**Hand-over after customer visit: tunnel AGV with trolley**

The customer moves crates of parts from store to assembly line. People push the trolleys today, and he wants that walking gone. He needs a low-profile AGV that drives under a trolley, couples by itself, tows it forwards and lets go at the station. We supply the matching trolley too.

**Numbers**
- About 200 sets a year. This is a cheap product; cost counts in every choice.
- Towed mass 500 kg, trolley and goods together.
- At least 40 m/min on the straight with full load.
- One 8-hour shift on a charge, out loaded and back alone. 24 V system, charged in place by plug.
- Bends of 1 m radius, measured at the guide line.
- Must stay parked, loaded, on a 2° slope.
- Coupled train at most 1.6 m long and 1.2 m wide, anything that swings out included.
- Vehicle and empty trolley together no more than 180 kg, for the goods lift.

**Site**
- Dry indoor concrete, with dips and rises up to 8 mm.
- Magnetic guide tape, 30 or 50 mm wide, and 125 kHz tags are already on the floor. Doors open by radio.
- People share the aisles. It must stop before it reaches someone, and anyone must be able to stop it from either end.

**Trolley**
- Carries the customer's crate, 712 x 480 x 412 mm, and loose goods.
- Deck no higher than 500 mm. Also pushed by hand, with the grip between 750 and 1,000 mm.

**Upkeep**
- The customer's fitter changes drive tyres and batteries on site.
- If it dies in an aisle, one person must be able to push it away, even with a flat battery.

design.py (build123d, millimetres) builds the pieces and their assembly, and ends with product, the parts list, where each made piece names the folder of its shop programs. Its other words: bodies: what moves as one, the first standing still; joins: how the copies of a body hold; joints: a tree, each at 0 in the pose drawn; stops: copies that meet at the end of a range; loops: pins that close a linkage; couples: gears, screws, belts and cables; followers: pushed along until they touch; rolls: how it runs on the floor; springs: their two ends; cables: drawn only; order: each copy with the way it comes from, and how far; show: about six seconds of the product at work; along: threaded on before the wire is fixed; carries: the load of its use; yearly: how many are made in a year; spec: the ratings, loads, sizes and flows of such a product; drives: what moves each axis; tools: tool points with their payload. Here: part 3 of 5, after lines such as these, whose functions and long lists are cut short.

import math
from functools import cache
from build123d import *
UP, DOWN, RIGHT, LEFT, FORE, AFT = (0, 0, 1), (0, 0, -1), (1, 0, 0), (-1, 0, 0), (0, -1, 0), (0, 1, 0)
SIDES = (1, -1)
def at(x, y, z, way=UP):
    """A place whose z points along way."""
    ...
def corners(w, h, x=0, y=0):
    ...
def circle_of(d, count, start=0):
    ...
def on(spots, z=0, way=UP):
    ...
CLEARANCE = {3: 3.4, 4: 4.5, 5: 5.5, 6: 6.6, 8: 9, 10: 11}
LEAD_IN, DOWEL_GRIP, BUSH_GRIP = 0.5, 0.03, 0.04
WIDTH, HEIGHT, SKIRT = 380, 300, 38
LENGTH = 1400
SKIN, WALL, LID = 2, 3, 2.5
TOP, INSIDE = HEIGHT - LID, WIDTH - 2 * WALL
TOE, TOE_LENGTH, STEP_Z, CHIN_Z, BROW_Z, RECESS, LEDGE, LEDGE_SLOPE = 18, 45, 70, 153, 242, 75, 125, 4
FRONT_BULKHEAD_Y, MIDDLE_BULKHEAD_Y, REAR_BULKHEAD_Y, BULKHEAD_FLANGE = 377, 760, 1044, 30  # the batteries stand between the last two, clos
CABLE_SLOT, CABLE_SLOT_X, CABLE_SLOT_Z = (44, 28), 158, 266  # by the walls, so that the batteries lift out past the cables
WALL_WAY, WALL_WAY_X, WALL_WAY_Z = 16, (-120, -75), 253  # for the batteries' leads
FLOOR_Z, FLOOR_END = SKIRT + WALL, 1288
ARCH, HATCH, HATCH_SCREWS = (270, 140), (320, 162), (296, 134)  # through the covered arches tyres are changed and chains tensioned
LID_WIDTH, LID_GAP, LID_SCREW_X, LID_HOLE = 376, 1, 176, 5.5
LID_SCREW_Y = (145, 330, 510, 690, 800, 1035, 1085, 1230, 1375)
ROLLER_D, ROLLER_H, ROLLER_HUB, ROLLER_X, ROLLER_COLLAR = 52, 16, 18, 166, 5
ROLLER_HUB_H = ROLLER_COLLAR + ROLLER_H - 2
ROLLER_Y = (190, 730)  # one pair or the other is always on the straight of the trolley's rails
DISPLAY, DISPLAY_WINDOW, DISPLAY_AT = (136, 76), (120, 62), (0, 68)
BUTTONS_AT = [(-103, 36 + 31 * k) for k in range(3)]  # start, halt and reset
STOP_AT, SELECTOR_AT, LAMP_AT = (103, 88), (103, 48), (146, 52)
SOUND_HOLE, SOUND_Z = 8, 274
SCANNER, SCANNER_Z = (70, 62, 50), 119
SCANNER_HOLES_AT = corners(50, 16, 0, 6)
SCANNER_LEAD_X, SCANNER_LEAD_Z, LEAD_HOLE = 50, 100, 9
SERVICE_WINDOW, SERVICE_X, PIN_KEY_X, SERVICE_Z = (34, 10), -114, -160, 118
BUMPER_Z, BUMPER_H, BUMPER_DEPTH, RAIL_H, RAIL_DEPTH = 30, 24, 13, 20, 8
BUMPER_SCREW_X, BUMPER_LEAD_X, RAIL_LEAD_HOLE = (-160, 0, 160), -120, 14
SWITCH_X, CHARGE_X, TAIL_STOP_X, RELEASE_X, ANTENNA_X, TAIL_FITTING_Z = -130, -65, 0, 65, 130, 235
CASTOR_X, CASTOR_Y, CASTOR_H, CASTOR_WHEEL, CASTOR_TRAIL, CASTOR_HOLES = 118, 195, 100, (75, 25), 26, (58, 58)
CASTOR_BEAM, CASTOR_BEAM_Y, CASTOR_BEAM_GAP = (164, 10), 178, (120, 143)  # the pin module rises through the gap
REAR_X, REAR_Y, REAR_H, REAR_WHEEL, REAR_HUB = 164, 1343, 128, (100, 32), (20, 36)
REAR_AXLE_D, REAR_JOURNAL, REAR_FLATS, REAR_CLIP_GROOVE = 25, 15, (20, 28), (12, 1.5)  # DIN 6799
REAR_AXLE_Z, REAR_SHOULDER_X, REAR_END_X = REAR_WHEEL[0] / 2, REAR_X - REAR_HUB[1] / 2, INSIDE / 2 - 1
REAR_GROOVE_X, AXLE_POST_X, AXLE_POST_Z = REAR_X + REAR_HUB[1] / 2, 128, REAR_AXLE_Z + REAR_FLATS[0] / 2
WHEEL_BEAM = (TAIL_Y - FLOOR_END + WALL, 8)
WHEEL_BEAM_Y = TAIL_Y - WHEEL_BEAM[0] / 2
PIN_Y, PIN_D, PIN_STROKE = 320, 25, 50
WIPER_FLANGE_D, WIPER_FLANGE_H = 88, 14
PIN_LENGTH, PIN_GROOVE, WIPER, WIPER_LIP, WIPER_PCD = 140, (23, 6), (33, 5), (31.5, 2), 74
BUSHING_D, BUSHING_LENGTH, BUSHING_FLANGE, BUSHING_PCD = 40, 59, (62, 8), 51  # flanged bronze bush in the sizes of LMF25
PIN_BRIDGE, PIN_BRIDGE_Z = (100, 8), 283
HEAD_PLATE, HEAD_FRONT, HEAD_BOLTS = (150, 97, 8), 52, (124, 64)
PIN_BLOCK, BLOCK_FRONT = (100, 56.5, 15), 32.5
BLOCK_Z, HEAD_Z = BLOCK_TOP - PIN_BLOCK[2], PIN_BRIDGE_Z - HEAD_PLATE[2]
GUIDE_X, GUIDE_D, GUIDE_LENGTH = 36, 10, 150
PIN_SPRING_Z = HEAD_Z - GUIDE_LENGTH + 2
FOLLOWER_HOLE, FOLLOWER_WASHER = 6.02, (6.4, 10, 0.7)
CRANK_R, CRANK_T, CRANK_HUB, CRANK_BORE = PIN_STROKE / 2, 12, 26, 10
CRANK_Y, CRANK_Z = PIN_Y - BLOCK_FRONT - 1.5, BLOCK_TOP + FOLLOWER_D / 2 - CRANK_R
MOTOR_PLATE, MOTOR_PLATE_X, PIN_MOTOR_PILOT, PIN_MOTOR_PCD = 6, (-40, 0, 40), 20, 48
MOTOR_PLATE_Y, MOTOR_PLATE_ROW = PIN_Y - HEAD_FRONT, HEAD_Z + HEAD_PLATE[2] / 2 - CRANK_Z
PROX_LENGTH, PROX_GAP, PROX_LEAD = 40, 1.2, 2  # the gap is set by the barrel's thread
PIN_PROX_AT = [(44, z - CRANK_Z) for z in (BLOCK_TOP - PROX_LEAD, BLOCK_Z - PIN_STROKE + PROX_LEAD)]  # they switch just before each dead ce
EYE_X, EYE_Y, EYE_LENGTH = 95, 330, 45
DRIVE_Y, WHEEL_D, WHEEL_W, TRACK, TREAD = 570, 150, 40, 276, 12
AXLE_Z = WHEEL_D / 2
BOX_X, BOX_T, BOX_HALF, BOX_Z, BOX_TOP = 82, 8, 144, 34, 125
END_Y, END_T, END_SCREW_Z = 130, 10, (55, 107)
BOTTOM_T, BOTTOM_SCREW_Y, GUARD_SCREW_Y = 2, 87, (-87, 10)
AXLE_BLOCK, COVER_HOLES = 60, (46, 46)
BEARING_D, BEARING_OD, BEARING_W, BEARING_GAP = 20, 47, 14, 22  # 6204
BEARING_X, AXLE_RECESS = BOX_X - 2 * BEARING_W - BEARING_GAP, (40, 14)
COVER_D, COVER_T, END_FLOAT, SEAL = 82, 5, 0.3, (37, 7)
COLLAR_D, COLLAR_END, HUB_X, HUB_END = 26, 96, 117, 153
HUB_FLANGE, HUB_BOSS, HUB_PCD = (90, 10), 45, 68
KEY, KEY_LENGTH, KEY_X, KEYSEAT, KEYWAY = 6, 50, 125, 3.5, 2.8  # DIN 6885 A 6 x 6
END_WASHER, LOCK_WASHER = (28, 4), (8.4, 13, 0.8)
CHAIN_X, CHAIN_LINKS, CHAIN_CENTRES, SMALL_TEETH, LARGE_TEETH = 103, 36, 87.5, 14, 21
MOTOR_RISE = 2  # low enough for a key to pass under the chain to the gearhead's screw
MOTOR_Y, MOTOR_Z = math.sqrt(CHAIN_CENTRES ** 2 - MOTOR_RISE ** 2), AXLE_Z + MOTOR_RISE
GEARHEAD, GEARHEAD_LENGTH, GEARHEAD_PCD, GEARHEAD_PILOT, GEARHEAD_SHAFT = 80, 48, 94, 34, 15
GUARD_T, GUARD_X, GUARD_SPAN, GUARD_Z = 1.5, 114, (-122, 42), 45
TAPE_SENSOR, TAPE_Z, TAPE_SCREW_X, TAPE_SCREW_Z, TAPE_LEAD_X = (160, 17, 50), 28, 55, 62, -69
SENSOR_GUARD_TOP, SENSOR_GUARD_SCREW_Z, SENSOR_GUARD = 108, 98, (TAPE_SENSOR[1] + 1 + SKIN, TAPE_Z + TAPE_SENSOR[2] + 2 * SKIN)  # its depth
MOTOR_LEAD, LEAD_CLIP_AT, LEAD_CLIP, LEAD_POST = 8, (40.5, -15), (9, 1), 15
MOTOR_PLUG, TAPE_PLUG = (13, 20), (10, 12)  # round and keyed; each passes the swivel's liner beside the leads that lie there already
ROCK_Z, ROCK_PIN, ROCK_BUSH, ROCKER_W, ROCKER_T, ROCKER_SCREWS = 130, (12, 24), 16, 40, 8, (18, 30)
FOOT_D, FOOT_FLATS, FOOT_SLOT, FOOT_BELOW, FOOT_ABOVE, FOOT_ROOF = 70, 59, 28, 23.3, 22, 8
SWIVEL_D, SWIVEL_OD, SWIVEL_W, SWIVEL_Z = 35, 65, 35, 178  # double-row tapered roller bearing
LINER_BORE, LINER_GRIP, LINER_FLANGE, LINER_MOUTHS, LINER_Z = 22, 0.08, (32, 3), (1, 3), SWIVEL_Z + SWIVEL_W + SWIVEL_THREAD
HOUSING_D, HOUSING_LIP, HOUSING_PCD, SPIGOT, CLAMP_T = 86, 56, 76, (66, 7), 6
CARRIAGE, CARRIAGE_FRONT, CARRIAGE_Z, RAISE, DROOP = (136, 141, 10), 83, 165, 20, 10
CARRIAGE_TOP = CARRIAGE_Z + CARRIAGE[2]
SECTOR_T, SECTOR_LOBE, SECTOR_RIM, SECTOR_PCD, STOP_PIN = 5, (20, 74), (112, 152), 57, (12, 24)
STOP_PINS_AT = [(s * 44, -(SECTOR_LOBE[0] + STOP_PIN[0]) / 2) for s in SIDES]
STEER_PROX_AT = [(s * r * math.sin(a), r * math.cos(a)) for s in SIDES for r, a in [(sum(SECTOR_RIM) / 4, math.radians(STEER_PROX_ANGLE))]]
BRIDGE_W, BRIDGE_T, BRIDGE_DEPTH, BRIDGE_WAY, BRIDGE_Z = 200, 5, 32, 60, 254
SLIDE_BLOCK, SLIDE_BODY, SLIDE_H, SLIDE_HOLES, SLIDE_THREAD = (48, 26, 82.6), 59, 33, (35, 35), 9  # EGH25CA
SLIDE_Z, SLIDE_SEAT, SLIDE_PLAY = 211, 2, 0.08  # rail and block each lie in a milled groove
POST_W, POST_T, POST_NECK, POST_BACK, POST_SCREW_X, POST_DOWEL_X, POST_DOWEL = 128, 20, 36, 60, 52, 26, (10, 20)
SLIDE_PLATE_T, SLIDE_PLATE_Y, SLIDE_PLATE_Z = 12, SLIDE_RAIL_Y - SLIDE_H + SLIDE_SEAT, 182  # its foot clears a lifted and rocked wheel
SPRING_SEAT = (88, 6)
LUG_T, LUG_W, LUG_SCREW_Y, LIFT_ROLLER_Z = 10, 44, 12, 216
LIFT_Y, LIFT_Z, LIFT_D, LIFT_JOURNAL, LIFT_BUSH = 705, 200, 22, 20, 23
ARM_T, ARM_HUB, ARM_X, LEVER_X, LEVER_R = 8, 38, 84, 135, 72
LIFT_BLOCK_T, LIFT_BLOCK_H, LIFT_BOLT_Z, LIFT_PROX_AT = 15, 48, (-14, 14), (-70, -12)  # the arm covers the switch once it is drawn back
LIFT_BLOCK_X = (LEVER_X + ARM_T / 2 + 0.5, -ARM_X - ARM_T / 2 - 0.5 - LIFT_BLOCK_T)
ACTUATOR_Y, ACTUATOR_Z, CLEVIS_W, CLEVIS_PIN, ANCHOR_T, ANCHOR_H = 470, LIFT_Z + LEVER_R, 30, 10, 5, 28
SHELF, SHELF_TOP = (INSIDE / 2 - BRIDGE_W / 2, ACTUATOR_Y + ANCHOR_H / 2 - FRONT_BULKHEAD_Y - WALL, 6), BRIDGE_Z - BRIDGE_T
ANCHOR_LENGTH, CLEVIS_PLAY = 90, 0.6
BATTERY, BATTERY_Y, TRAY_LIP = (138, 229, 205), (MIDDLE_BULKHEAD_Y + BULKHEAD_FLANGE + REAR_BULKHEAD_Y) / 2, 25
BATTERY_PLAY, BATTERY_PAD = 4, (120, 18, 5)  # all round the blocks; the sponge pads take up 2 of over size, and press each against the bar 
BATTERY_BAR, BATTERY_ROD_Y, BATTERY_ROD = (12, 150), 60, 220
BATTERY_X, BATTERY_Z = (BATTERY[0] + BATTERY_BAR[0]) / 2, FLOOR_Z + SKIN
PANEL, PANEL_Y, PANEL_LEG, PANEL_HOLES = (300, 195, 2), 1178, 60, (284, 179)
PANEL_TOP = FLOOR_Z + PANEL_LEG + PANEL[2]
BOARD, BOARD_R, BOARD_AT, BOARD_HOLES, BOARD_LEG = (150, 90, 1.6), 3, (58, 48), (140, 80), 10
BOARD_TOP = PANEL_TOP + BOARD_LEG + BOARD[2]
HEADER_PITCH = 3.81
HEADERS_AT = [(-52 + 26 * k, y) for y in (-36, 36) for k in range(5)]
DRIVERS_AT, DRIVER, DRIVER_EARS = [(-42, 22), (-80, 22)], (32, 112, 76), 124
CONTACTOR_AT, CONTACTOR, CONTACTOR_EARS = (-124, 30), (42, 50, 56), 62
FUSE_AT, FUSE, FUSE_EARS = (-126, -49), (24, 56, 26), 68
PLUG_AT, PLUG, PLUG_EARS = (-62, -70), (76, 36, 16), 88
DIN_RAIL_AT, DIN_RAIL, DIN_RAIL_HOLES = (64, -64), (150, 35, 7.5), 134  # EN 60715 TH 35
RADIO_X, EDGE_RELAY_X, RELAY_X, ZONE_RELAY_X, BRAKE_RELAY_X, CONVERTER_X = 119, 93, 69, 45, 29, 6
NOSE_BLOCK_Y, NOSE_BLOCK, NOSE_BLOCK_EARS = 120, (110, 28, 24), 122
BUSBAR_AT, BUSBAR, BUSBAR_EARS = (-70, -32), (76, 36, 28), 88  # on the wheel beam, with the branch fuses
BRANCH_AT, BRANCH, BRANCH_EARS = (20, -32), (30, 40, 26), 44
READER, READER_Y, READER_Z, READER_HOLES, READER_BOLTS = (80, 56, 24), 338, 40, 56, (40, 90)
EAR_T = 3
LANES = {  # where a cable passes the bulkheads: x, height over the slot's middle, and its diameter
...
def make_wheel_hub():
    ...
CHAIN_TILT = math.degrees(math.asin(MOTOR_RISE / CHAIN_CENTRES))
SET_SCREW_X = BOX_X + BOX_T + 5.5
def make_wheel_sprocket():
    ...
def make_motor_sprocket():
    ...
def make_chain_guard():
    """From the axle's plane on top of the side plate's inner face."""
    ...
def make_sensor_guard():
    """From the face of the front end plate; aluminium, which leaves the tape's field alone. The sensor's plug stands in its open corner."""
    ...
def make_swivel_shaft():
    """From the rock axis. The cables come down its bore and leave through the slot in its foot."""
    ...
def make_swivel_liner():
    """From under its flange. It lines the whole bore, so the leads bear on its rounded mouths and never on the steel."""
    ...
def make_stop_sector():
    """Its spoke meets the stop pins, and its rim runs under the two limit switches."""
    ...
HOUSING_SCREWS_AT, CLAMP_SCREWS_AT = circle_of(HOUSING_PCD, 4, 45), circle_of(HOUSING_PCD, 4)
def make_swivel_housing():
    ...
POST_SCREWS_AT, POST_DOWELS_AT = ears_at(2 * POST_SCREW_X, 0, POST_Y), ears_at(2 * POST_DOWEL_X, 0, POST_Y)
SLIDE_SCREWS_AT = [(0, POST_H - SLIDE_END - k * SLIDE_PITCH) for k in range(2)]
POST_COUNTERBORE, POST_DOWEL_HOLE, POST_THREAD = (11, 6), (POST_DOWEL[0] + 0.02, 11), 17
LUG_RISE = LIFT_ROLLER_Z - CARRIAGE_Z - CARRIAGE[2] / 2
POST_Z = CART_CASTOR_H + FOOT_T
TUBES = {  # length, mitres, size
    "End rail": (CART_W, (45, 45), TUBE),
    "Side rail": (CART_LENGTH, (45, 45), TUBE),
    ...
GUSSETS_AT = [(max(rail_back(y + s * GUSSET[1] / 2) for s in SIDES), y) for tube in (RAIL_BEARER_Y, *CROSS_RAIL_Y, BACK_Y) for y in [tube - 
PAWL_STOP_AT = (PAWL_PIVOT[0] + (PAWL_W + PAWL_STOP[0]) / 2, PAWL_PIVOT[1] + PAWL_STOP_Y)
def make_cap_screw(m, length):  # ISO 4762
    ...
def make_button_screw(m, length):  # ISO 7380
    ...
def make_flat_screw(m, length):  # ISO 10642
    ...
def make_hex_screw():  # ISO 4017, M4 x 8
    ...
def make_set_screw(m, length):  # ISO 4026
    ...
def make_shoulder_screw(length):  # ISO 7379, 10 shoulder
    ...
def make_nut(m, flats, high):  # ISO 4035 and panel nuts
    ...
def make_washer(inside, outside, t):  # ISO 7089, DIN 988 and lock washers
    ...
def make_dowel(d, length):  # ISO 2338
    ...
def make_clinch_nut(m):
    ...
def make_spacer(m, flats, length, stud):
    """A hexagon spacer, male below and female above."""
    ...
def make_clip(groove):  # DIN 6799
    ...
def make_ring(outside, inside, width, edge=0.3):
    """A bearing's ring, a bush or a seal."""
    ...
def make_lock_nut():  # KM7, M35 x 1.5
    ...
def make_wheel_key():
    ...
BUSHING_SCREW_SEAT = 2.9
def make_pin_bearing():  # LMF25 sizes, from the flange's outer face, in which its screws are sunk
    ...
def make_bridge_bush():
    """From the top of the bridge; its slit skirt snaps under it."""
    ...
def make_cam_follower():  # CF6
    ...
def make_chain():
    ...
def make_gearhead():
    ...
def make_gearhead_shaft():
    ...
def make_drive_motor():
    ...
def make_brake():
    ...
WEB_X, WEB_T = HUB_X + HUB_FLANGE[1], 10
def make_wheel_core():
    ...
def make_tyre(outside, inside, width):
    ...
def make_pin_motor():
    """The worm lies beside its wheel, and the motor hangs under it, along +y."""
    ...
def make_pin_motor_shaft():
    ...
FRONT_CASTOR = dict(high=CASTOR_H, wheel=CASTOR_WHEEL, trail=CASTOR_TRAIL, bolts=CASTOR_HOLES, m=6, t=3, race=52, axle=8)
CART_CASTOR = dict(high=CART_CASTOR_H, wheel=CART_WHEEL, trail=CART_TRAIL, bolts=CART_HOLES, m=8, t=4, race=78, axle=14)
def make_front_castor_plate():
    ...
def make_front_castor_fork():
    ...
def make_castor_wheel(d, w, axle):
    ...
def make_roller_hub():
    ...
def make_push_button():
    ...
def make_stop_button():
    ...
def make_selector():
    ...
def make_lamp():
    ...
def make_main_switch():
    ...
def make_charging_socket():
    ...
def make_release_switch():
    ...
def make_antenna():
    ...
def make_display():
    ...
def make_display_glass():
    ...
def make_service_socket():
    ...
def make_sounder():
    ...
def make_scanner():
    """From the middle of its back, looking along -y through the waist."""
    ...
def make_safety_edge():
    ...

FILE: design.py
@cache
def make_barrel_sensor(m, length):
    """From its sensing face."""
    with BuildPart() as part:
        turned((0, 0), (m - 1, 0), (m, -0.5), (m, 6 - length), (m - 2, 6 - length), (m - 2, -length), (0, -length))
    return part.part


@cache
def make_tape_sensor():
    w, d, h = TAPE_SENSOR
    screws = [at(s * TAPE_SCREW_X, -d, TAPE_SCREW_Z - TAPE_Z, FORE) for s in SIDES]
    with BuildPart() as part:
        block(w, (-d, 0), (0, h))
        boss(TAPE_PLUG[0], h, h + TAPE_PLUG[1], [Pos(TAPE_LEAD_X, -d / 2)])
        with Locations(*screws):
            CounterBoreHole(CLEARANCE[4] / 2, 4, 5)
    return part.part


@cache
def make_reader():
    with BuildPart() as part:
        extrude(oblong(*READER[:2], 5), amount=READER[2])
        holes(on(ears_at(READER_HOLES), READER[2]), 4, 9)
    return part.part


@cache
def make_reflector():
    with BuildPart() as part:
        extrude(oblong(*REFLECTOR[:2], 3), amount=REFLECTOR[2])
    return part.part


BATTERY_POSTS_AT, BATTERY_POST = [(45, s * 92) for s in SIDES], (18, 10)


@cache
def make_battery_pad():
    """From the face that sticks; it is drawn free, 1 into the battery."""
    with BuildPart() as part:
        block(BATTERY_PAD[0], BATTERY_PAD[1], (0, BATTERY_PAD[2]))
    return part.part


@cache
def make_battery():
    w, length, h = BATTERY
    with BuildPart() as part:
        extrude(oblong(w, length, 6), amount=h)
        chamfer(part.edges().group_by(Axis.Z)[0], 2.5)
        boss(BATTERY_POST[0], h, h + BATTERY_POST[1], on(BATTERY_POSTS_AT))  # the posts in their covers
        for s in SIDES:  # a grip sunk into each end of the lid
            block((-55, 25), (s * (length / 2 - 40), s * (length / 2 - 8)), (h - 25, h - 6), Mode.SUBTRACT)
            block((-55, 25), (s * (length / 2 - 40), s * (length / 2 - 20)), (h - 6, h), Mode.SUBTRACT)
    return part.part


SOCKET_H = 8


def cased(size, ears, along, sockets, socket=(10, 10)):
    """A unit with two fixing ears, and its terminals or sockets on top."""
    extrude(oblong(*size[:2], 2), amount=size[2])
    extrude(oblong(*(ears + 12, 16)[::1 - 2 * along], 3), amount=EAR_T)
    holes(on(ears_at(ears, along=along)), CLEARANCE[4], 2 * EAR_T)
    with Locations(*on(sockets, size[2] + SOCKET_H / 2)):
        Box(*socket, SOCKET_H)


DRIVER_SOCKETS = {name: (0, 22 * k) for k, name in enumerate(("motor", "signal", "safe", "plus", "minus"), -2)}
CONTACTOR_SOCKETS = dict(supply=(0, 18), load=(0, 6), coil=(0, -6), mirror=(0, -18))
BUSBAR_SOCKETS = [(x, y) for x in (-26, -9, 9, 26) for y in (-9, 9)]
NOSE_SOCKETS = [(-48 + 12 * k, y) for y in (-7, 7) for k in range(9)]
FUSE_SOCKETS, PLUG_SOCKETS = ears_at(36, along=1), corners(52, 18)
BRANCH_SOCKETS = dict(supply=(0, -11), charge=(-8, 11), release=(8, 11))
DIN_SOCKETS = [(0, y) for y in (-36, -12, 12, 36)]
RELAY, BRAKE_RELAY, CONVERTER, RADIO = (22.5, 99, 115), (6.2, 90, 94), (32, 125, 106), (25, 86, 70)  # the converter has the case of a DDR-120


@cache
def make_motor_driver():
    with BuildPart() as part:
        cased(DRIVER, DRIVER_EARS, 1, DRIVER_SOCKETS.values(), (14, 18))
        with Locations(*[(-DRIVER[0] / 2, y, DRIVER[2] / 2 + 6) for y in range(-44, 45, 11)]):  # cooling fins
            Box(12, 7, DRIVER[2], mode=Mode.SUBTRACT)
    return part.part


@cache
def make_contactor():
    with BuildPart() as part:
        cased(CONTACTOR, CONTACTOR_EARS, 1, CONTACTOR_SOCKETS.values(), (30, 10))
    return part.part

@cache
def make_power_block():
    with BuildPart() as part:
        cased(BUSBAR, BUSBAR_EARS, 0, BUSBAR_SOCKETS, (12, 12))
    return part.part


@cache
def make_nose_block():
    with BuildPart() as part:
        cased(NOSE_BLOCK, NOSE_BLOCK_EARS, 0, NOSE_SOCKETS)
    return part.part


@cache
def make_fuse():
    with BuildPart() as part:
        cased(FUSE, FUSE_EARS, 1, FUSE_SOCKETS, (14, 14))
    return part.part


@cache
def make_branch_fuse():
    with BuildPart() as part:
        cased(BRANCH, BRANCH_EARS, 0, BRANCH_SOCKETS.values())
    return part.part


@cache
def make_battery_plug():
    with BuildPart() as part:
        cased(PLUG, PLUG_EARS, 0, PLUG_SOCKETS, (18, 14))
    return part.part


@cache
def make_din_rail():
    length, w, h = DIN_RAIL
    half = [(13.5, 0), (13.5, h - 1), (w / 2, h - 1), (w / 2, h), (12.5, h), (12.5, 1)]
    with BuildPart() as part:
        extrude(Plane.YZ * rounded([(s * y, z) for s in SIDES for y, z in half[::s]], ()), amount=length / 2, both=True)
        holes(on(ears_at(DIN_RAIL_HOLES)), CLEARANCE[4], 2)
    return part.part


@cache
def make_din_unit(w, depth, high):
    """A case that snaps over the rail's lips."""
    _, rail, h = DIN_RAIL
    with BuildPart() as part:
        block(w, depth, (h - 4, high))
        block(w, rail + 0.2, (h - 1.05, h), Mode.SUBTRACT)
        block(w, rail - 1.2, (0, h), Mode.SUBTRACT)
        with Locations(*on(DIN_SOCKETS, high + SOCKET_H / 2)):
            Box(max(w - 5, 5), 12, SOCKET_H)
    return part.part


HEADER_H = 18


@cache
def make_header(ways):
    """A keyed plug in its header."""
    with BuildPart() as part:
        block(ways * HEADER_PITCH + 1.4, 7.2, (0, HEADER_H / 2))
        block(ways * HEADER_PITCH, (-3.6, 5), (HEADER_H / 2, HEADER_H))
    return part.part


def slot_outline(grow):
    length, width = CABLE_SLOT
    return oblong(length + grow, width + grow, (width + grow) / 2 - 0.01)


def slot_plug():
    """Rubber that fills a cable slot, from the middle of the sheet."""
    extrude(slot_outline(0), amount=WALL / 2, both=True)
    for s in SIDES:
        extrude(Plane.XY.offset(s * WALL / 2) * slot_outline(4), amount=s * 1.5)


@cache
def make_slot_grommet():
    with BuildPart() as part:
        slot_plug()
        extrude(slot_outline(-3), amount=WALL, both=True, mode=Mode.SUBTRACT)
    return part.part


@cache
def make_cable_insert(side):
    """Grips each cable, so that those which move don't pull on their plugs."""
    with BuildPart() as part:
        slot_plug()
        for x, z, d in LANES.values():
            if x * side > 0:
                holes(on([(x - side * CABLE_SLOT_X, z)]), d)
    return part.part


@cache
def make_lead_clip():
    """A P-clip, from its screw; the motor's lead runs along x."""
    (w, t), reach = LEAD_CLIP, -LEAD_CLIP_AT[1]
    loop = [at(0, reach, MOTOR_LEAD / 2 + t, RIGHT)]
    with BuildPart() as part:
        block(w, (-5, reach), (0, 2 * t))
        boss(MOTOR_LEAD + 2 * t, -w / 2, w / 2, loop)
        holes(loop, MOTOR_LEAD, w)
        holes([Location()], CLEARANCE[4])
    return part.part


@cache
def make_grommet(d, t):
    with BuildPart() as part:
        half = [(d - 3, t / 2 + 1.5), (d + 4, t / 2 + 1.5), (d + 4, t / 2), (d, t / 2)]
        turned(*[(size, s * z) for s in SIDES for size, z in half[::s]])
    return part.part


@cache
def make_crate():
    w, d, h = CRATE
    rib, wall, inset_by = 5, 3, 38
    with BuildPart() as part:
        extrude(oblong(w - inset_by, d - inset_by, 12), amount=h)
        for z in (0, *CRATE_BANDS, h - 2 * rib):
            taper = 20 * (1 - z / h)
            extrude(Plane.XY.offset(z) * oblong(w - taper, d - taper, 16), amount=2 * rib)
        for k in (-1.5, -0.5, 0.5, 1.5):
            block((k * CRATE_RIB_PITCH - rib, k * CRATE_RIB_PITCH + rib), d - 22, (0, h))
        for k in (-1, 0, 1):  # short ribs under the rim
            block((k * CRATE_RIB_PITCH - rib / 2, k * CRATE_RIB_PITCH + rib / 2), d - 8, (CRATE_BANDS[-1], h))
        for k in (-1, 1):
            block(w - 22, (k * d / 4 - rib, k * d / 4 + rib), (0, h))
        extrude(Plane.XY.offset(2 * wall) * oblong(w - inset_by - 2 * wall, d - inset_by - 2 * wall, 9), amount=h, mode=Mode.SUBTRACT)
    return part.part


# ---------------------------------------------------------------- places

DRIVE, PIN, CRANK = Pos(0, DRIVE_Y), Pos(0, PIN_Y), at(0, MOTOR_PLATE_Y, CRANK_Z, FORE)
HALVES = [DRIVE, DRIVE * Rot(0, 0, 180)]  # the right half of the drive unit, and the left
AXLES = [half * Location(Plane((0, 0, AXLE_Z), x_dir=UP, z_dir=RIGHT)) for half in HALVES]
MOTORS = [axle * Pos(MOTOR_RISE, MOTOR_Y) for axle in AXLES]
FLIP = Rot(180, 0, 0)
PLATE, BOARD_PLACE = Pos(0, PANEL_Y, PANEL_TOP), Pos(BOARD_AT[0], PANEL_Y + BOARD_AT[1], BOARD_TOP) * Rot(0, 0, 180)
CASTORS = [Pos(s * CASTOR_X, CASTOR_Y) for s in SIDES]
REAR_ENDS = [at(0, REAR_Y, REAR_AXLE_Z, (s, 0, 0)) for s in SIDES]
CART_CASTORS = on(LEGS_AT)
ROLLERS = on([(s * ROLLER_X, y) for y in ROLLER_Y for s in SIDES], HEIGHT)
BEAM_TOP, NOSE_BEAM_TOP, LIFT_X = REAR_H + WHEEL_BEAM[1], CASTOR_H + CASTOR_BEAM[1], LIFT_BLOCK_X[1]
CATCH_SIDES = [Pos(s * PAWL_PIVOT[0], PIN_Y + PAWL_PIVOT[1], CATCH_TOP) for s in SIDES]
PIN_PROX = [CRANK * Pos(x, z, MOTOR_PLATE_Y - PIN_Y + BLOCK_FRONT + PROX_GAP) * FLIP for x, z in PIN_PROX_AT]
STEER_PROX = [DRIVE * at(x, y, ROCK_Z + FOOT_ABOVE + SECTOR_T + PROX_GAP, DOWN) for x, y in STEER_PROX_AT]
LIFT_PROX = at(LIFT_X + LIFT_BLOCK_T - 0.5, LIFT_Y + LIFT_PROX_AT[0], LIFT_Z + LIFT_PROX_AT[1], RIGHT)
BUTTONS = [*on_ledge(*BUTTONS_AT), at(PIN_KEY_X, RECESS, SERVICE_Z, FORE)]
TAIL_FITTINGS = [at(x, LENGTH, TAIL_FITTING_Z, AFT) for x in (SWITCH_X, CHARGE_X, RELEASE_X, TAIL_STOP_X, ANTENNA_X)]
MAIN_SWITCH, CHARGING_SOCKET, RELEASE_SWITCH, TAIL_STOP, ANTENNA = TAIL_FITTINGS
BATTERIES = [Pos(0, BATTERY_Y, BATTERY_Z) * Rot(0, 0, turn) * Pos(BATTERY_X, 0) for turn in (0, 180)]
PAD_X, PAD_Y, PAD_Z = BATTERY[0] / 2 + BATTERY_PLAY, BATTERY[1] / 2 + BATTERY_PLAY, TRAY_LIP - SKIN - BATTERY_PAD[1] / 2
FUSE_PLACE, PLUG_PLACE = PLATE * Pos(*FUSE_AT), PLATE * Pos(*PLUG_AT)
BUSBAR_PLACE, BRANCH_PLACE = (Pos(x, WHEEL_BEAM_Y + y, BEAM_TOP) for x, y in (BUSBAR_AT, BRANCH_AT))
NOSE_BLOCK_PLACE = Pos(0, NOSE_BLOCK_Y, NOSE_BEAM_TOP)
RADIO_PLACE, EDGE_RELAY_PLACE, RELAY_PLACE, ZONE_RELAY_PLACE, BRAKE_RELAY_PLACE, CONVERTER_PLACE = (
    PLATE * Pos(x, DIN_RAIL_AT[1]) for x in (RADIO_X, EDGE_RELAY_X, RELAY_X, ZONE_RELAY_X, BRAKE_RELAY_X, CONVERTER_X))
ACTUATOR_PINS = [at(LEVER_X - CLEVIS_W / 2, y, ACTUATOR_Z, RIGHT) for y in (ACTUATOR_Y, LIFT_Y)]
FOLLOWER_BACKS = [*(half * at(CARRIAGE[0] / 2, 0, LIFT_ROLLER_Z, LEFT) for half in HALVES), at(0, CRANK_Y - CRANK_T, CRANK_Z + CRANK_R, FORE)]
LEAD_POSTS = [half * Pos(*LEAD_CLIP_AT, AXLE_Z + AXLE_BLOCK / 2) for half in HALVES]
POST, SLIDE_PLATE = DRIVE * at(0, -POST_BACK, CARRIAGE_TOP, FORE), DRIVE * at(0, SLIDE_PLATE_Y, SLIDE_Z, FORE)
HATCHES = [half * at(WIDTH / 2, 0, HATCH_Z, RIGHT) for half in HALVES]


def each(frames, *places):
    return [frame * place for frame in frames for place in places]


def along(frames, *heights):
    return each(frames, *(Pos(0, 0, z) for z in heights))


SHAFT_ENDS = each(AXLES, at(0, 0, BEARING_X - END_WASHER[1], DOWN), at(0, 0, HUB_END + END_WASHER[1]))


def standing(x, y, z, face=FORE):
    """A tube on end."""
    return Location(Plane((x, y, z), x_dir=UP, z_dir=face))


def wheel_of(castors, castor):
    return each(castors, at(0, castor["trail"], castor["wheel"][0] / 2, RIGHT))


def bolts_of(castors, castor):
    return each(castors, *on(corners(*castor["bolts"]), castor["high"] - castor["t"], DOWN))


PLACES = {
    # frame, lids and fittings
    "Actuator anchor": [at(x, ACTUATOR_Y, ACTUATOR_Z, RIGHT) for x in (LEVER_X + CLEVIS_W / 2 - ANCHOR_T, LEVER_X - CLEVIS_W / 2)],
    "Roller nut": [roller * Pos(0, 0, -LID - WALL) * FLIP for roller in ROLLERS],
    "Lid nut": on([(s * LID_SCREW_X, y) for y in LID_SCREW_Y for s in SIDES], TOP - WALL, DOWN),
    "Side hatch": HATCHES,
    "Hatch nut": each(HATCHES, *on(corners(*HATCH_SCREWS), -WALL, DOWN)),
    "Hatch screw": each(HATCHES, *on(corners(*HATCH_SCREWS), SKIN)),
    "Spacer nut": on(corners(*PANEL_HOLES, 0, PANEL_Y), SKIRT, DOWN),
    "Reader nut": [at(s * READER_BOLTS[0] / 2, FRONT_BULKHEAD_Y + WALL, READER_BOLTS[1], AFT) for s in SIDES],
    "Bumper nut": [at(x, SKIN, BUMPER_Z, AFT) for x in BUMPER_SCREW_X],
    "Bumper screw": [at(x, -RAIL_WALL, BUMPER_Z, FORE) for x in BUMPER_SCREW_X],
    "Lid screw": on([(s * LID_SCREW_X, y) for y in LID_SCREW_Y for s in SIDES], HEIGHT),
    "Roller hub": ROLLERS,
    "Guide roller": along(ROLLERS, ROLLER_COLLAR + ROLLER_H / 2 + 0.2),
    "Roller screw": along(ROLLERS, ROLLER_HUB_H),
    "Slot grommet": [at(s * CABLE_SLOT_X, y + WALL / 2, CABLE_SLOT_Z, FORE) for y in (FRONT_BULKHEAD_Y, REAR_BULKHEAD_Y) for s in SIDES],
    "Wall grommet": [at(x, REAR_BULKHEAD_Y + WALL / 2, WALL_WAY_Z, FORE) for x in WALL_WAY_X],
    "Lead grommet": along(LEAD_WAYS, -SKIN / 2),
    "Push button": BUTTONS,
    "Stop button": [*on_ledge(STOP_AT), TAIL_STOP],
    "Small panel nut": [*each(BUTTONS, Pos(0, 0, -SKIN) * FLIP), ANTENNA * Pos(0, 0, -WALL) * FLIP],
    "Panel nut": [*each(on_ledge(STOP_AT, SELECTOR_AT, LAMP_AT), Pos(0, 0, -SKIN) * FLIP), *each(TAIL_FITTINGS[:-1], Pos(0, 0, -WALL) * FLIP)],
    "Scanner screw": [at(x, RECESS + SKIN, SCANNER_Z + z, AFT) for x, z in SCANNER_HOLES_AT],
    "Reader screw": on(ears_at(READER_HOLES, 0, READER_Y), READER_Z + READER[2] + SKIN),
    "Reader bracket screw": [at(s * READER_BOLTS[0] / 2, FRONT_BULKHEAD_Y - SKIN, READER_BOLTS[1], FORE) for s in SIDES],
    # support wheels
    "Front castor plate": CASTORS,
    "Front castor fork": CASTORS,
    "Front castor wheel": wheel_of(CASTORS, FRONT_CASTOR),
    "Front castor screw": bolts_of(CASTORS, FRONT_CASTOR),
    "Axle post": on(ears_at(2 * AXLE_POST_X, 0, REAR_Y), AXLE_POST_Z),
    "Rear axle screw": on(ears_at(2 * AXLE_POST_X, 0, REAR_Y), AXLE_POST_Z - REAR_FLATS[0], DOWN),
    "Rear hub": along(REAR_ENDS, REAR_SHOULDER_X),
    "Rear wheel": along(REAR_ENDS, REAR_X),
    "Rear clip": along(REAR_ENDS, REAR_GROOVE_X + 0.1),
    # tow pin
    "Wiper flange screw": each([PIN], *on(circle_of(WIPER_PCD, 4, 45), PIN_BRIDGE_Z + PIN_BRIDGE[1] + WIPER_FLANGE_H)),
    "Pin bearing screw": each([PIN], *on(BUSHING_SCREWS_AT, PIN_BRIDGE_Z + BUSHING_SCREW_SEAT)),
    "Pin module screw": each([PIN], *on(corners(*HEAD_BOLTS), HEAD_Z, DOWN)),
    "Guide screw": each([PIN], *on(ears_at(2 * GUIDE_X), HEAD_Z - GUIDE_LENGTH, DOWN)),
    "Spring washer": each([PIN], *on(ears_at(2 * GUIDE_X), HEAD_Z - GUIDE_LENGTH)),
    "Stop sleeve": each([PIN], *on(ears_at(2 * GUIDE_X), PIN_SPRING_Z)),
    "Pin spring": each([PIN], *on(ears_at(2 * GUIDE_X), PIN_SPRING_Z)),
    "Motor plate screw": each([CRANK], *on([(x, MOTOR_PLATE_ROW) for x in MOTOR_PLATE_X], MOTOR_PLATE)),
    "Pin motor screw": each([CRANK], *on(circle_of(PIN_MOTOR_PCD, 4, 45), 0, DOWN)),
    "Follower washer": FOLLOWER_BACKS,
    "Follower nut": along(FOLLOWER_BACKS, FOLLOWER_WASHER[2]),
    "Proximity switch": [*PIN_PROX, *STEER_PROX, LIFT_PROX],
    "Switch nut": [*each([CRANK], *on(PIN_PROX_AT, MOTOR_PLATE)), *each([DRIVE], *on(STEER_PROX_AT, CARRIAGE_TOP)), LIFT_PROX * Pos(0, 0, 0.5 - LIFT_BLOCK_T) * FLIP],
    # drive unit
    "Drive side": each(HALVES, at(BOX_X, 0, 0, RIGHT)),
    "Drive end": each(HALVES, at(0, -END_Y, 0, FORE)),
    "Drive end screw": each(HALVES, *[at(BOX_X + BOX_T, s * (END_Y + END_T / 2), z, RIGHT) for s in SIDES for z in END_SCREW_Z]),
    "Drive bottom screw": each([DRIVE], *on(corners(2 * BOX_X + BOX_T, 2 * BOTTOM_SCREW_Y), BOX_Z - BOTTOM_T, DOWN)),
    "Rocker plate": each(HALVES, at(0, -AXLE_BLOCK / 2, ROCK_Z, FORE)),
    "Rocker bush": each(HALVES, at(0, -AXLE_BLOCK / 2, ROCK_Z, FORE)),
    "Rocker screw": each(HALVES, *[at(x, -AXLE_BLOCK / 2 - ROCKER_T, z, FORE) for x, z in corners(*ROCKER_SCREWS, 0, AXLE_Z)]),
    "Wheel shaft": AXLES,
    "Bearing inner ring": along(AXLES, BOX_X - BEARING_W, BEARING_X),
    "Bearing outer ring": along(AXLES, BOX_X - BEARING_W, BEARING_X),
    "Bearing spacer": along(AXLES, BEARING_X + BEARING_W),
    "Shaft end plate": along(AXLES, BEARING_X - END_WASHER[1], HUB_END),
    "Lock washer": SHAFT_ENDS,
    "Shaft end screw": along(SHAFT_ENDS, LOCK_WASHER[2]),
    "Dust cover": along(AXLES, BOX_X),
    "Shaft seal": along(AXLES, BOX_X + 2),
    "Dust cover screw": each(AXLES, *on(corners(*COVER_HOLES), BOX_X + BOX_T + COVER_T)),
    "Wheel key": each(AXLES, Location(Plane((BEARING_D / 2 - KEYSEAT, 0, KEY_X), x_dir=UP, z_dir=RIGHT))),
    "Wheel sprocket": along(AXLES, CHAIN_X),
    "Chain": each(AXLES, Pos(0, 0, CHAIN_X) * Rot(0, 0, -CHAIN_TILT)),
    "Wheel hub": along(AXLES, HUB_X),
    "Wheel core": along(AXLES, TRACK / 2),
    "Drive tyre": along(AXLES, TRACK / 2),
    "Wheel screw": each(AXLES, *on(circle_of(HUB_PCD, 4, 45), WEB_X + WEB_T)),
    "Gearhead": along(MOTORS, BOX_X),
    "Gearhead shaft": along(MOTORS, BOX_X),
    "Drive motor": along(MOTORS, BOX_X),
    "Brake": along(MOTORS, BOX_X),
    "Gearhead washer": each(MOTORS, *on(GEARHEAD_SCREWS_AT, BOX_X + BOX_T)),
    "Gearhead screw": each(MOTORS, *on(GEARHEAD_SCREWS_AT, BOX_X + BOX_T + 1.6)),
    "Motor sprocket": along(MOTORS, CHAIN_X),
    "Sprocket set screw": each(MOTORS, at(GEARHEAD_SHAFT / 2 + 2 + 5, 0, SET_SCREW_X, RIGHT)),
    "Chain guard": each(HALVES, Pos(BOX_X, 0, BOX_TOP)),
    "Chain guard screw": each(HALVES, *on([(BOX_X + BOX_T / 2, y) for y in GUARD_SCREW_Y], BOX_TOP + GUARD_T)),
    "Tape sensor screw": [DRIVE * at(s * TAPE_SCREW_X, -END_Y - END_T - TAPE_SENSOR[1] + 5, TAPE_SCREW_Z, FORE) for s in SIDES],
    "Sensor guard screw": [DRIVE * at(s * TAPE_SCREW_X, -END_Y - END_T - SKIN, SENSOR_GUARD_SCREW_Z, FORE) for s in SIDES],
    "Lead post": LEAD_POSTS,
    "Lead clip": along(LEAD_POSTS, LEAD_POST),
    "Lead clip screw": along(LEAD_POSTS, LEAD_POST + 2 * LEAD_CLIP[1]),
    # swivel, suspension and lift
    "Rock pin": each(HALVES, at(0, -FOOT_SLOT / 2, ROCK_Z, FORE)),
    "Sector screw": each([DRIVE], *on(circle_of(SECTOR_PCD, 2), ROCK_Z + FOOT_ABOVE + SECTOR_T)),
    "Housing screw": each([DRIVE], *on(HOUSING_SCREWS_AT, CARRIAGE_Z, DOWN)),
    "Clamp ring screw": each([DRIVE], *on(CLAMP_SCREWS_AT, SWIVEL_Z + SWIVEL_W + CLAMP_T)),
    "Swivel stop": each([DRIVE], *on(STOP_PINS_AT, CARRIAGE_TOP - STOP_PIN[1])),
    "Post dowel": each([DRIVE], *on(POST_DOWELS_AT, CARRIAGE_Z)),
    "Post screw": each([DRIVE], *on(POST_SCREWS_AT, CARRIAGE_Z, DOWN)),
    "Slide rail screw": each([POST], *on(SLIDE_SCREWS_AT, POST_COUNTERBORE[1], DOWN)),
    "Slide block screw": each([SLIDE_PLATE], *on(corners(*SLIDE_HOLES), SLIDE_PLATE_T)),
    "Lift lug": each(HALVES, at(CARRIAGE[0] / 2, 0, LIFT_ROLLER_Z - LUG_RISE, RIGHT)),
    "Lift lug screw": each(HALVES, *[at(CARRIAGE[0] / 2 + LUG_T, s * LUG_SCREW_Y, LIFT_ROLLER_Z - LUG_RISE, RIGHT) for s in SIDES]),
    "Lift roller": each(HALVES, at(CARRIAGE[0] / 2 + LUG_T, 0, LIFT_ROLLER_Z, RIGHT)),
    "Lift arm": [at(s * ARM_X - ARM_T / 2, LIFT_Y, LIFT_Z, RIGHT) for s in SIDES],
    "Lift bearing block": [at(x, LIFT_Y, LIFT_Z, RIGHT) for x in LIFT_BLOCK_X],
    "Lift bush": [at(x, LIFT_Y, LIFT_Z, RIGHT) for x in LIFT_BLOCK_X],
    "Lift block screw": [at(x, MIDDLE_BULKHEAD_Y + 2 * WALL, LIFT_Z + z, AFT) for x, z in LIFT_BOLTS_AT],
    "Actuator pin": ACTUATOR_PINS,
    "Actuator clip": each(ACTUATOR_PINS, Pos(0, 0, CLEVIS_W + CLEVIS_PLAY + 0.05) * Rot(0, 0, -90)),
    # electrics
    "Battery": BATTERIES,
    "Battery pad": each(BATTERIES, at(PAD_X, 0, PAD_Z, LEFT), at(0, PAD_Y, PAD_Z, FORE), at(0, -PAD_Y, PAD_Z, AFT)),
    "Battery rod": on([(0, BATTERY_Y + s * BATTERY_ROD_Y) for s in SIDES], FLOOR_Z + 1 + BATTERY_ROD),
    "Battery nut": on([(0, BATTERY_Y + s * BATTERY_ROD_Y) for s in SIDES], BATTERY_Z + BATTERY[2] + WALL),
    "Plate spacer": on(corners(*PANEL_HOLES, 0, PANEL_Y), FLOOR_Z),
    "Plate screw": each([PLATE], *on(corners(*PANEL_HOLES))),
    "Board spacer": each([PLATE], *on(corners(*BOARD_HOLES, *BOARD_AT))),
    "Board screw": each([BOARD_PLACE], *on(corners(*BOARD_HOLES))),
    "Board plug": each([BOARD_PLACE], *on(HEADERS_AT)),
    "Motor driver": each([PLATE], *on(DRIVERS_AT)),
    "Unit screw": each([PLATE], *on(UNIT_SCREWS_AT, EAR_T)),
    "Rail screw": each([PLATE], *on(RAIL_SCREWS_AT, 1)),
    "Unit nut": each([PLATE], *on(UNIT_SCREWS_AT + RAIL_SCREWS_AT, -PANEL[2], DOWN)),
    "Board nut": each([PLATE], *on(corners(*BOARD_HOLES, *BOARD_AT), -PANEL[2], DOWN)),
    "Block screw": [place * at(x, y, EAR_T) for place, span in ((NOSE_BLOCK_PLACE, NOSE_BLOCK_EARS), (BUSBAR_PLACE, BUSBAR_EARS), (BRANCH_PLACE, BRANCH_EARS)) for x, y in ears_at(span)],
    # trolley
    "End rail": [Pos(0, CART_MIDDLE, CART_FRAME_Z) * Rot(0, 0, turn) * Pos(0, (TUBE - CART_LENGTH) / 2) for turn in (0, 180)],
    "Side rail": [Pos(s * (CART_W - TUBE) / 2, CART_MIDDLE, CART_FRAME_Z) * Rot(0, 0, s * 90) for s in SIDES],
    "Inner rail": [Pos(s * INNER_RAIL_X, CART_MIDDLE, CART_FRAME_Z) * Rot(0, 0, 90) for s in SIDES],
    "Cross rail": on([(0, y) for y in CROSS_RAIL_Y], CART_FRAME_Z),
    "Catch bearer": [Pos(s * CATCH_POST_X, CART_Y + TUBE + TUBES["Catch bearer"][0] / 2, CART_FRAME_Z) * Rot(0, 0, 90) for s in SIDES],
    "Rail bearer": on(ears_at(INNER_RAIL_X + CATCH_POST_X, 0, RAIL_BEARER_Y), CART_FRAME_Z),
    "Leg post": [standing(x, y, (POST_Z + CART_UNDER) / 2) for leg in LEGS_AT for x, y in corners(LEG - TUBE, LEG - TUBE, *leg)],
    "Leg tie": [Pos(x, y + math.copysign(LEG - TIE - 2 * TUBE_R, y - CART_MIDDLE) / 2, POST_Z + TIE / 2) for x, y in LEGS_AT],
    "Foot plate": on(LEGS_AT, CART_CASTOR_H),
    "Upright": [standing(s * (BACK_W - TUBE) / 2, BACK_Y, (CART_DECK + CART_BACK) / 2, (0, -s, 0)) for s in SIDES],
    "Guide rail": [Pos(0, sum(GUIDE_RAIL_Y) / 2, GUIDE_RAIL_Z) * Rot(0, 0, turn) * Pos(GUIDE_RAIL_X, 0) for turn in (0, 180)],
    "Rail gusset": [Pos(0, y, CART_UNDER) * Rot(0, 0, turn) * at(x, GUSSET[1] / 2, 0, FORE) for turn in (0, 180) for x, y in GUSSETS_AT],
    "Trolley castor plate": CART_CASTORS,
    "Trolley castor fork": CART_CASTORS,
    "Brake pedal": CART_CASTORS,
    "Trolley wheel": wheel_of(CART_CASTORS, CART_CASTOR),
    "Trolley castor screw": bolts_of(CART_CASTORS, CART_CASTOR),
    "Catch post": each([PIN], *on(CATCH_POSTS_AT, CATCH_TOP)),
    "Catch screw": each([PIN], *on(CATCH_POSTS_AT, CATCH_Z, DOWN)),
    "Pawl shim": CATCH_SIDES,
    "Pawl": [CATCH_SIDES[0] * Pos(0, 0, PAWL_SHIM[2] + 0.05), CATCH_SIDES[1] * Pos(0, 0, PAWL_SHIM[2] + 0.05 + PAWL_T) * Rot(0, 180, 0)],
    "Pawl screw": along(CATCH_SIDES, PAWL_SHOULDER),
    "Pawl nut": each(CATCH_SIDES, at(0, 0, -CATCH[2], DOWN)),
    "Pawl stop": each([PIN], *on([(s * PAWL_STOP_AT[0], PAWL_STOP_AT[1]) for s in SIDES], CATCH_Z)),

    "Spring block": [side * Pos(s * SPRING_BLOCK_X, PAWL_SPRING_Y) * Rot(0, 0, 90 - s * 90) for s, side in zip(SIDES, CATCH_SIDES)],
    "Pawl spring": [side * at(s * PAWL_W / 2, PAWL_SPRING_Y, SPRING_BLOCK[2] / 2, (s, 0, 0)) for s, side in zip(SIDES, CATCH_SIDES)],
}

if __name__ == "__main__":
    assembly = Compound(children=[
        Pos(WIDTH / 2, 0) * make_right_side(),  # Right side-1
        Pos(-WIDTH / 2, 0) * make_left_side(),  # Left side-1
        Pos(0, 0) * make_nose_hood(),  # Nose hood-1
        Pos(0, 0) * make_nose_step(),  # Nose step-1
        at(0, LENGTH, 0, FORE) * make_tail_plate(),  # Tail plate-1
        Pos(0, FRONT_BULKHEAD_Y) * make_front_bulkhead(),  # Front bulkhead-1
        Pos(0, MIDDLE_BULKHEAD_Y) * make_middle_bulkhead(),  # Middle bulkhead-1
        Pos(0, MIDDLE_BULKHEAD_Y + WALL, LIFT_Z) * make_lift_channel(),  # Lift channel-1
        Pos(0, REAR_BULKHEAD_Y) * make_rear_bulkhead(),  # Rear bulkhead-1
        Pos(0, MIDDLE_BULKHEAD_Y + WALL, SKIRT) * make_floor(),  # Floor-1
        Pos(0, BATTERY_Y, FLOOR_Z) * make_battery_tray(),  # Battery tray-1
        Pos(0, BATTERY_Y, FLOOR_Z) * make_battery_bar(),  # Battery bar-1
        Pos(0, CASTOR_BEAM_Y, CASTOR_H) * make_castor_beam(),  # Castor beam-1
        Pos(0, WHEEL_BEAM_Y, REAR_H) * make_wheel_beam(),  # Wheel beam-1
        *[place * make_axle_post() for place in PLACES["Axle post"]],  # Axle post
        Pos(0, PIN_Y, PIN_BRIDGE_Z) * make_pin_bridge(),  # Pin bridge-1
        Pos(0, DRIVE_Y, BRIDGE_Z) * make_drive_bridge(),  # Drive bridge-1
        SLIDE_PLATE * make_slide_plate(),  # Slide plate-1
        Pos(0, DRIVE_Y, BRIDGE_Z - SPRING_SEAT[1]) * make_spring_seat(),  # Spring seat-1
        Pos((BRIDGE_W + SHELF[0]) / 2, FRONT_BULKHEAD_Y + WALL + SHELF[1] / 2, SHELF_TOP - SHELF[2]) * make_anchor_shelf(),  # Anchor shelf-1
        *[place * make_actuator_anchor() for place in PLACES["Actuator anchor"]],  # Actuator anchor
        *[place * make_clinch_nut(6) for place in PLACES["Roller nut"]],  # Roller nut
        *[place * make_clinch_nut(4) for place in PLACES["Bumper nut"]],  # Bumper nut
        *[place * make_clinch_nut(4) for place in PLACES["Lid nut"]],  # Lid nut
        *[place * make_clinch_nut(5) for place in PLACES["Spacer nut"]],  # Spacer nut
        *[place * make_clinch_nut(5) for place in PLACES["Reader nut"]],  # Reader nut
        Pos(0, LID_SPANS[0][0], TOP) * make_front_lid(),  # Front lid-1
        Pos(0, LID_SPANS[1][0], TOP) * make_middle_lid(),  # Middle lid-1
        Pos(0, LID_SPANS[2][0], TOP) * make_rear_lid(),  # Rear lid-1
        *[place * make_flat_screw(4, 8) for place in PLACES["Lid screw"]],  # Lid screw
        *[place * make_clinch_nut(4) for place in PLACES["Hatch nut"]],  # Hatch nut
        *[place * make_side_hatch() for place in PLACES["Side hatch"]],  # Side hatch
        *[place * make_button_screw(4, 8) for place in PLACES["Hatch screw"]],  # Hatch screw
        *[place * make_roller_hub() for place in PLACES["Roller hub"]],  # Roller hub
        *[place * make_tyre(ROLLER_D, ROLLER_HUB + 0.1, ROLLER_H) for place in PLACES["Guide roller"]],  # Guide roller
        *[place * make_button_screw(6, 30) for place in PLACES["Roller screw"]],  # Roller screw
        Pos(0, 0, BUMPER_Z) * make_bumper_rail(),  # Bumper rail-1
        *[place * make_button_screw(4, 8) for place in PLACES["Bumper screw"]],  # Bumper screw
        Pos(0, 0, BUMPER_Z) * make_safety_edge(),  # Safety edge-1
        Pos(0, RECESS, SCANNER_Z) * make_scanner_bracket(),  # Scanner bracket-1
        Pos(0, RECESS - SKIN, SCANNER_Z) * make_scanner(),  # Scanner-1
        *[place * make_cap_screw(4, 10) for place in PLACES["Scanner screw"]],  # Scanner screw
        *[place * make_grommet(LEAD_HOLE, SKIN) for place in PLACES["Lead grommet"]],  # Lead grommet
        on_ledge(DISPLAY_AT)[0] * make_display(),  # Display-1
        on_ledge(DISPLAY_AT)[0] * make_display_glass(),  # Display glass-1
        *[place * make_push_button() for place in PLACES["Push button"]],  # Push button
        *[place * make_stop_button() for place in PLACES["Stop button"]],  # Stop button
        on_ledge(SELECTOR_AT)[0] * make_selector(),  # Selector-1
        on_ledge(LAMP_AT)[0] * make_lamp(),  # Lamp-1
        at(SERVICE_X, RECESS, SERVICE_Z, FORE) * make_service_socket(),  # Service socket-1
        at(0, LEDGE + SKIN, SOUND_Z, AFT) * make_sounder(),  # Sounder-1
        MAIN_SWITCH * make_main_switch(),  # Main switch-1
        CHARGING_SOCKET * make_charging_socket(),  # Charging socket-1
        RELEASE_SWITCH * make_release_switch(),  # Release switch-1
        ANTENNA * make_antenna(),  # Antenna-1
        *[place * make_nut(16, 19, 4) for place in PLACES["Small panel nut"]],  # Small panel nut
        *[place * make_nut(22, 26, 5) for place in PLACES["Panel nut"]],  # Panel nut
        *[place * make_slot_grommet() for place in PLACES["Slot grommet"]],  # Slot grommet
        at(CABLE_SLOT_X, MIDDLE_BULKHEAD_Y + WALL / 2, CABLE_SLOT_Z, FORE) * make_cable_insert(1),  # Right cable insert-1
        at(-CABLE_SLOT_X, MIDDLE_BULKHEAD_Y + WALL / 2, CABLE_SLOT_Z, FORE) * make_cable_insert(-1),  # Left cable insert-1
        *[place * make_grommet(WALL_WAY, WALL) for place in PLACES["Wall grommet"]],  # Wall grommet
        Pos(0, DRIVE_Y, BRIDGE_Z + BRIDGE_T) * make_bridge_bush(),  # Bridge bush-1
        Pos(0, FRONT_BULKHEAD_Y, READER_Z + READER[2]) * make_reader_bracket(),  # Reader bracket-1
        Pos(0, READER_Y, READER_Z) * make_reader(),  # Reader-1
        *[place * make_cap_screw(4, 8) for place in PLACES["Reader screw"]],  # Reader screw
        *[place * make_cap_screw(5, 8) for place in PLACES["Reader bracket screw"]],  # Reader bracket screw
        *[place * make_front_castor_plate() for place in PLACES["Front castor plate"]],  # Front castor plate
        *[place * make_front_castor_fork() for place in PLACES["Front castor fork"]],  # Front castor fork
        *[place * make_castor_wheel(*CASTOR_WHEEL, FRONT_CASTOR["axle"]) for place in PLACES["Front castor wheel"]],  # Front castor wheel
        *[place * make_cap_screw(6, 10) for place in PLACES["Front castor screw"]],  # Front castor screw
        REAR_ENDS[0] * make_rear_axle(),  # Rear axle-1
        *[place * make_ring(REAR_HUB[0], REAR_JOURNAL, REAR_HUB[1]) for place in PLACES["Rear hub"]],  # Rear hub
        *[place * make_castor_wheel(*REAR_WHEEL, REAR_HUB[0]) for place in PLACES["Rear wheel"]],  # Rear wheel
        *[place * make_clip(REAR_CLIP_GROOVE[0]) for place in PLACES["Rear clip"]],  # Rear clip
        *[place * make_cap_screw(8, 35) for place in PLACES["Rear axle screw"]],  # Rear axle screw
        Pos(0, PIN_Y, BLOCK_Z - 1) * make_tow_pin(),  # Tow pin-1
        Pos(0, PIN_Y, PIN_BRIDGE_Z + PIN_BRIDGE[1]) * make_wiper_flange(),  # Wiper flange-1
        Pos(0, PIN_Y, PIN_BRIDGE_Z + PIN_BRIDGE[1] + WIPER_Z) * make_ring(WIPER[0], PIN_D, WIPER[1]),  # Wiper-1
        *[place * make_flat_screw(4, 20) for place in PLACES["Wiper flange screw"]],  # Wiper flange screw
        Pos(0, PIN_Y, HEAD_Z) * make_pin_head_plate(),  # Pin head plate-1
        at(0, PIN_Y, PIN_BRIDGE_Z + BUSHING_FLANGE[1], DOWN) * make_pin_bearing(),  # Pin bearing-1
        *[place * make_cap_screw(5, 10) for place in PLACES["Pin bearing screw"]],  # Pin bearing screw
        *[place * make_cap_screw(8, 16) for place in PLACES["Pin module screw"]],  # Pin module screw
        Pos(0, PIN_Y, BLOCK_Z) * make_pin_block(),  # Pin block-1
        at(0, PIN_Y + PIN_GROOVE[0] / 2 + 10, BLOCK_Z + PIN_BLOCK[2] / 2, AFT) * make_set_screw(6, 10),  # Pin set screw-1
        *[place * make_shoulder_screw(GUIDE_LENGTH) for place in PLACES["Guide screw"]],  # Guide screw
        *[place * make_washer(10.5, 20, 2) for place in PLACES["Spring washer"]],  # Spring washer
        *[place * make_stop_sleeve() for place in PLACES["Stop sleeve"]],  # Stop sleeve
        *[place * make_pin_spring() for place in PLACES["Pin spring"]],  # Pin spring
        CRANK * make_pin_motor_plate(),  # Pin motor plate-1
        *[place * make_cap_screw(4, 16) for place in PLACES["Motor plate screw"]],  # Motor plate screw
        at(0, MOTOR_PLATE_Y - MOTOR_PLATE, CRANK_Z, AFT) * make_pin_motor(),  # Pin motor-1
        at(0, MOTOR_PLATE_Y - MOTOR_PLATE, CRANK_Z, AFT) * make_pin_motor_shaft(),  # Pin motor shaft-1
        *[place * make_flat_screw(5, 12) for place in PLACES["Pin motor screw"]],  # Pin motor screw
        at(0, CRANK_Y, CRANK_Z, FORE) * make_pin_crank(),  # Pin crank-1
        at(0, CRANK_Y - CRANK_T / 2, CRANK_Z - CRANK_BORE / 2 + 0.5 - 8, DOWN) * make_set_screw(5, 8),  # Crank set screw-1
        at(0, CRANK_Y, CRANK_Z + CRANK_R, AFT) * make_cam_follower(),  # Cam follower-1
        *[place * make_washer(*FOLLOWER_WASHER) for place in PLACES["Follower washer"]],  # Follower washer
        *[place * make_nut(6, 10, 3) for place in PLACES["Follower nut"]],  # Follower nut
        *[place * make_barrel_sensor(8, PROX_LENGTH) for place in PLACES["Proximity switch"]],  # Proximity switch
        *[place * make_nut(8, 13, 4) for place in PLACES["Switch nut"]],  # Switch nut
        Pos(EYE_X, EYE_Y, HEIGHT - 1) * make_barrel_sensor(12, EYE_LENGTH),  # Trolley sensor-1
        at(EYE_X, EYE_Y, PIN_BRIDGE_Z, DOWN) * make_nut(12, 18, 6),  # Trolley sensor nut-1
        Pos(0, DRIVE_Y, AXLE_Z) * make_axle_block(),  # Axle block-1
        *[place * make_drive_side() for place in PLACES["Drive side"]],  # Drive side
        *[place * make_drive_end() for place in PLACES["Drive end"]],  # Drive end
        *[place * make_cap_screw(5, 20) for place in PLACES["Drive end screw"]],  # Drive end screw
        Pos(0, DRIVE_Y, BOX_Z - BOTTOM_T) * make_drive_bottom(),  # Drive bottom-1
        *[place * make_button_screw(4, 10) for place in PLACES["Drive bottom screw"]],  # Drive bottom screw
        *[place * make_rocker_plate() for place in PLACES["Rocker plate"]],  # Rocker plate
        *[place * make_ring(ROCK_BUSH + BUSH_GRIP, ROCK_PIN[0] + 0.05, ROCKER_T) for place in PLACES["Rocker bush"]],  # Rocker bush
        *[place * make_cap_screw(6, 20) for place in PLACES["Rocker screw"]],  # Rocker screw
        *[place * make_wheel_shaft() for place in PLACES["Wheel shaft"]],  # Wheel shaft
        *[place * make_ring(28.6, BEARING_D, BEARING_W) for place in PLACES["Bearing inner ring"]],  # Bearing inner ring
        *[place * make_ring(BEARING_OD, 28.7, BEARING_W) for place in PLACES["Bearing outer ring"]],  # Bearing outer ring
        *[place * make_bearing_spacer() for place in PLACES["Bearing spacer"]],  # Bearing spacer
        *[place * make_shaft_end_plate() for place in PLACES["Shaft end plate"]],  # Shaft end plate
        *[place * make_washer(*LOCK_WASHER) for place in PLACES["Lock washer"]],  # Lock washer
        *[place * make_cap_screw(8, 16) for place in PLACES["Shaft end screw"]],  # Shaft end screw
        *[place * make_dust_cover() for place in PLACES["Dust cover"]],  # Dust cover
        *[place * make_ring(SEAL[0], COLLAR_D, SEAL[1]) for place in PLACES["Shaft seal"]],  # Shaft seal
        *[place * make_flat_screw(6, 25) for place in PLACES["Dust cover screw"]],  # Dust cover screw
        *[place * make_wheel_key() for place in PLACES["Wheel key"]],  # Wheel key
        *[place * make_wheel_sprocket() for place in PLACES["Wheel sprocket"]],  # Wheel sprocket
        *[place * make_chain() for place in PLACES["Chain"]],  # Chain
        *[place * make_wheel_hub() for place in PLACES["Wheel hub"]],  # Wheel hub
        *[place * make_wheel_core() for place in PLACES["Wheel core"]],  # Wheel core
        *[place * make_tyre(WHEEL_D, WHEEL_D - 2 * TREAD, WHEEL_W) for place in PLACES["Drive tyre"]],  # Drive tyre
        *[place * make_cap_screw(6, 20) for place in PLACES["Wheel screw"]],  # Wheel screw
        *[place * make_gearhead() for place in PLACES["Gearhead"]],  # Gearhead
        *[place * make_gearhead_shaft() for place in PLACES["Gearhead shaft"]],  # Gearhead shaft
        *[place * make_drive_motor() for place in PLACES["Drive motor"]],  # Drive motor
        *[place * make_brake() for place in PLACES["Brake"]],  # Brake
        *[place * make_washer(6.4, 12, 1.6) for place in PLACES["Gearhead washer"]],  # Gearhead washer
        *[place * make_button_screw(6, 20) for place in PLACES["Gearhead screw"]],  # Gearhead screw
        *[place * make_motor_sprocket() for place in PLACES["Motor sprocket"]],  # Motor sprocket
        *[place * make_set_screw(5, 5) for place in PLACES["Sprocket set screw"]],  # Sprocket set screw
        *[place * make_chain_guard() for place in PLACES["Chain guard"]],  # Chain guard
        *[place * make_button_screw(4, 8) for place in PLACES["Chain guard screw"]],  # Chain guard screw
        Pos(0, DRIVE_Y - END_Y - END_T, TAPE_Z) * make_tape_sensor(),  # Tape sensor-1
        *[place * make_cap_screw(4, 20) for place in PLACES["Tape sensor screw"]],  # Tape sensor screw
        Pos(0, DRIVE_Y - END_Y - END_T) * make_sensor_guard(),  # Sensor guard-1
        *[place * make_cap_screw(4, 10) for place in PLACES["Sensor guard screw"]],  # Sensor guard screw
        *[place * make_spacer(4, 7, LEAD_POST, 5) for place in PLACES["Lead post"]],  # Lead post
        *[place * make_lead_clip() for place in PLACES["Lead clip"]],  # Lead clip
        *[place * make_hex_screw() for place in PLACES["Lead clip screw"]],  # Lead clip screw
        Pos(0, DRIVE_Y, ROCK_Z) * make_swivel_shaft(),  # Swivel shaft-1
        *[place * make_dowel(*ROCK_PIN) for place in PLACES["Rock pin"]],  # Rock pin
        Pos(0, DRIVE_Y, ROCK_Z + FOOT_ABOVE) * make_stop_sector(),  # Stop sector-1
        *[place * make_button_screw(4, 12) for place in PLACES["Sector screw"]],  # Sector screw
        Pos(0, DRIVE_Y, SWIVEL_Z) * make_ring(HOUSING_LIP - 3, SWIVEL_D, SWIVEL_W, LEAD_IN),  # Swivel cone-1
        Pos(0, DRIVE_Y, SWIVEL_Z) * make_ring(SWIVEL_OD, HOUSING_LIP - 2.9, SWIVEL_W, LEAD_IN),  # Swivel cup-1
        Pos(0, DRIVE_Y, SWIVEL_Z + SWIVEL_W) * make_lock_nut(),  # Lock nut-1
        Pos(0, DRIVE_Y, LINER_Z) * make_swivel_liner(),  # Swivel liner-1
        Pos(0, DRIVE_Y, CARRIAGE_TOP) * make_swivel_housing(),  # Swivel housing-1
        *[place * make_cap_screw(5, 20) for place in PLACES["Housing screw"]],  # Housing screw
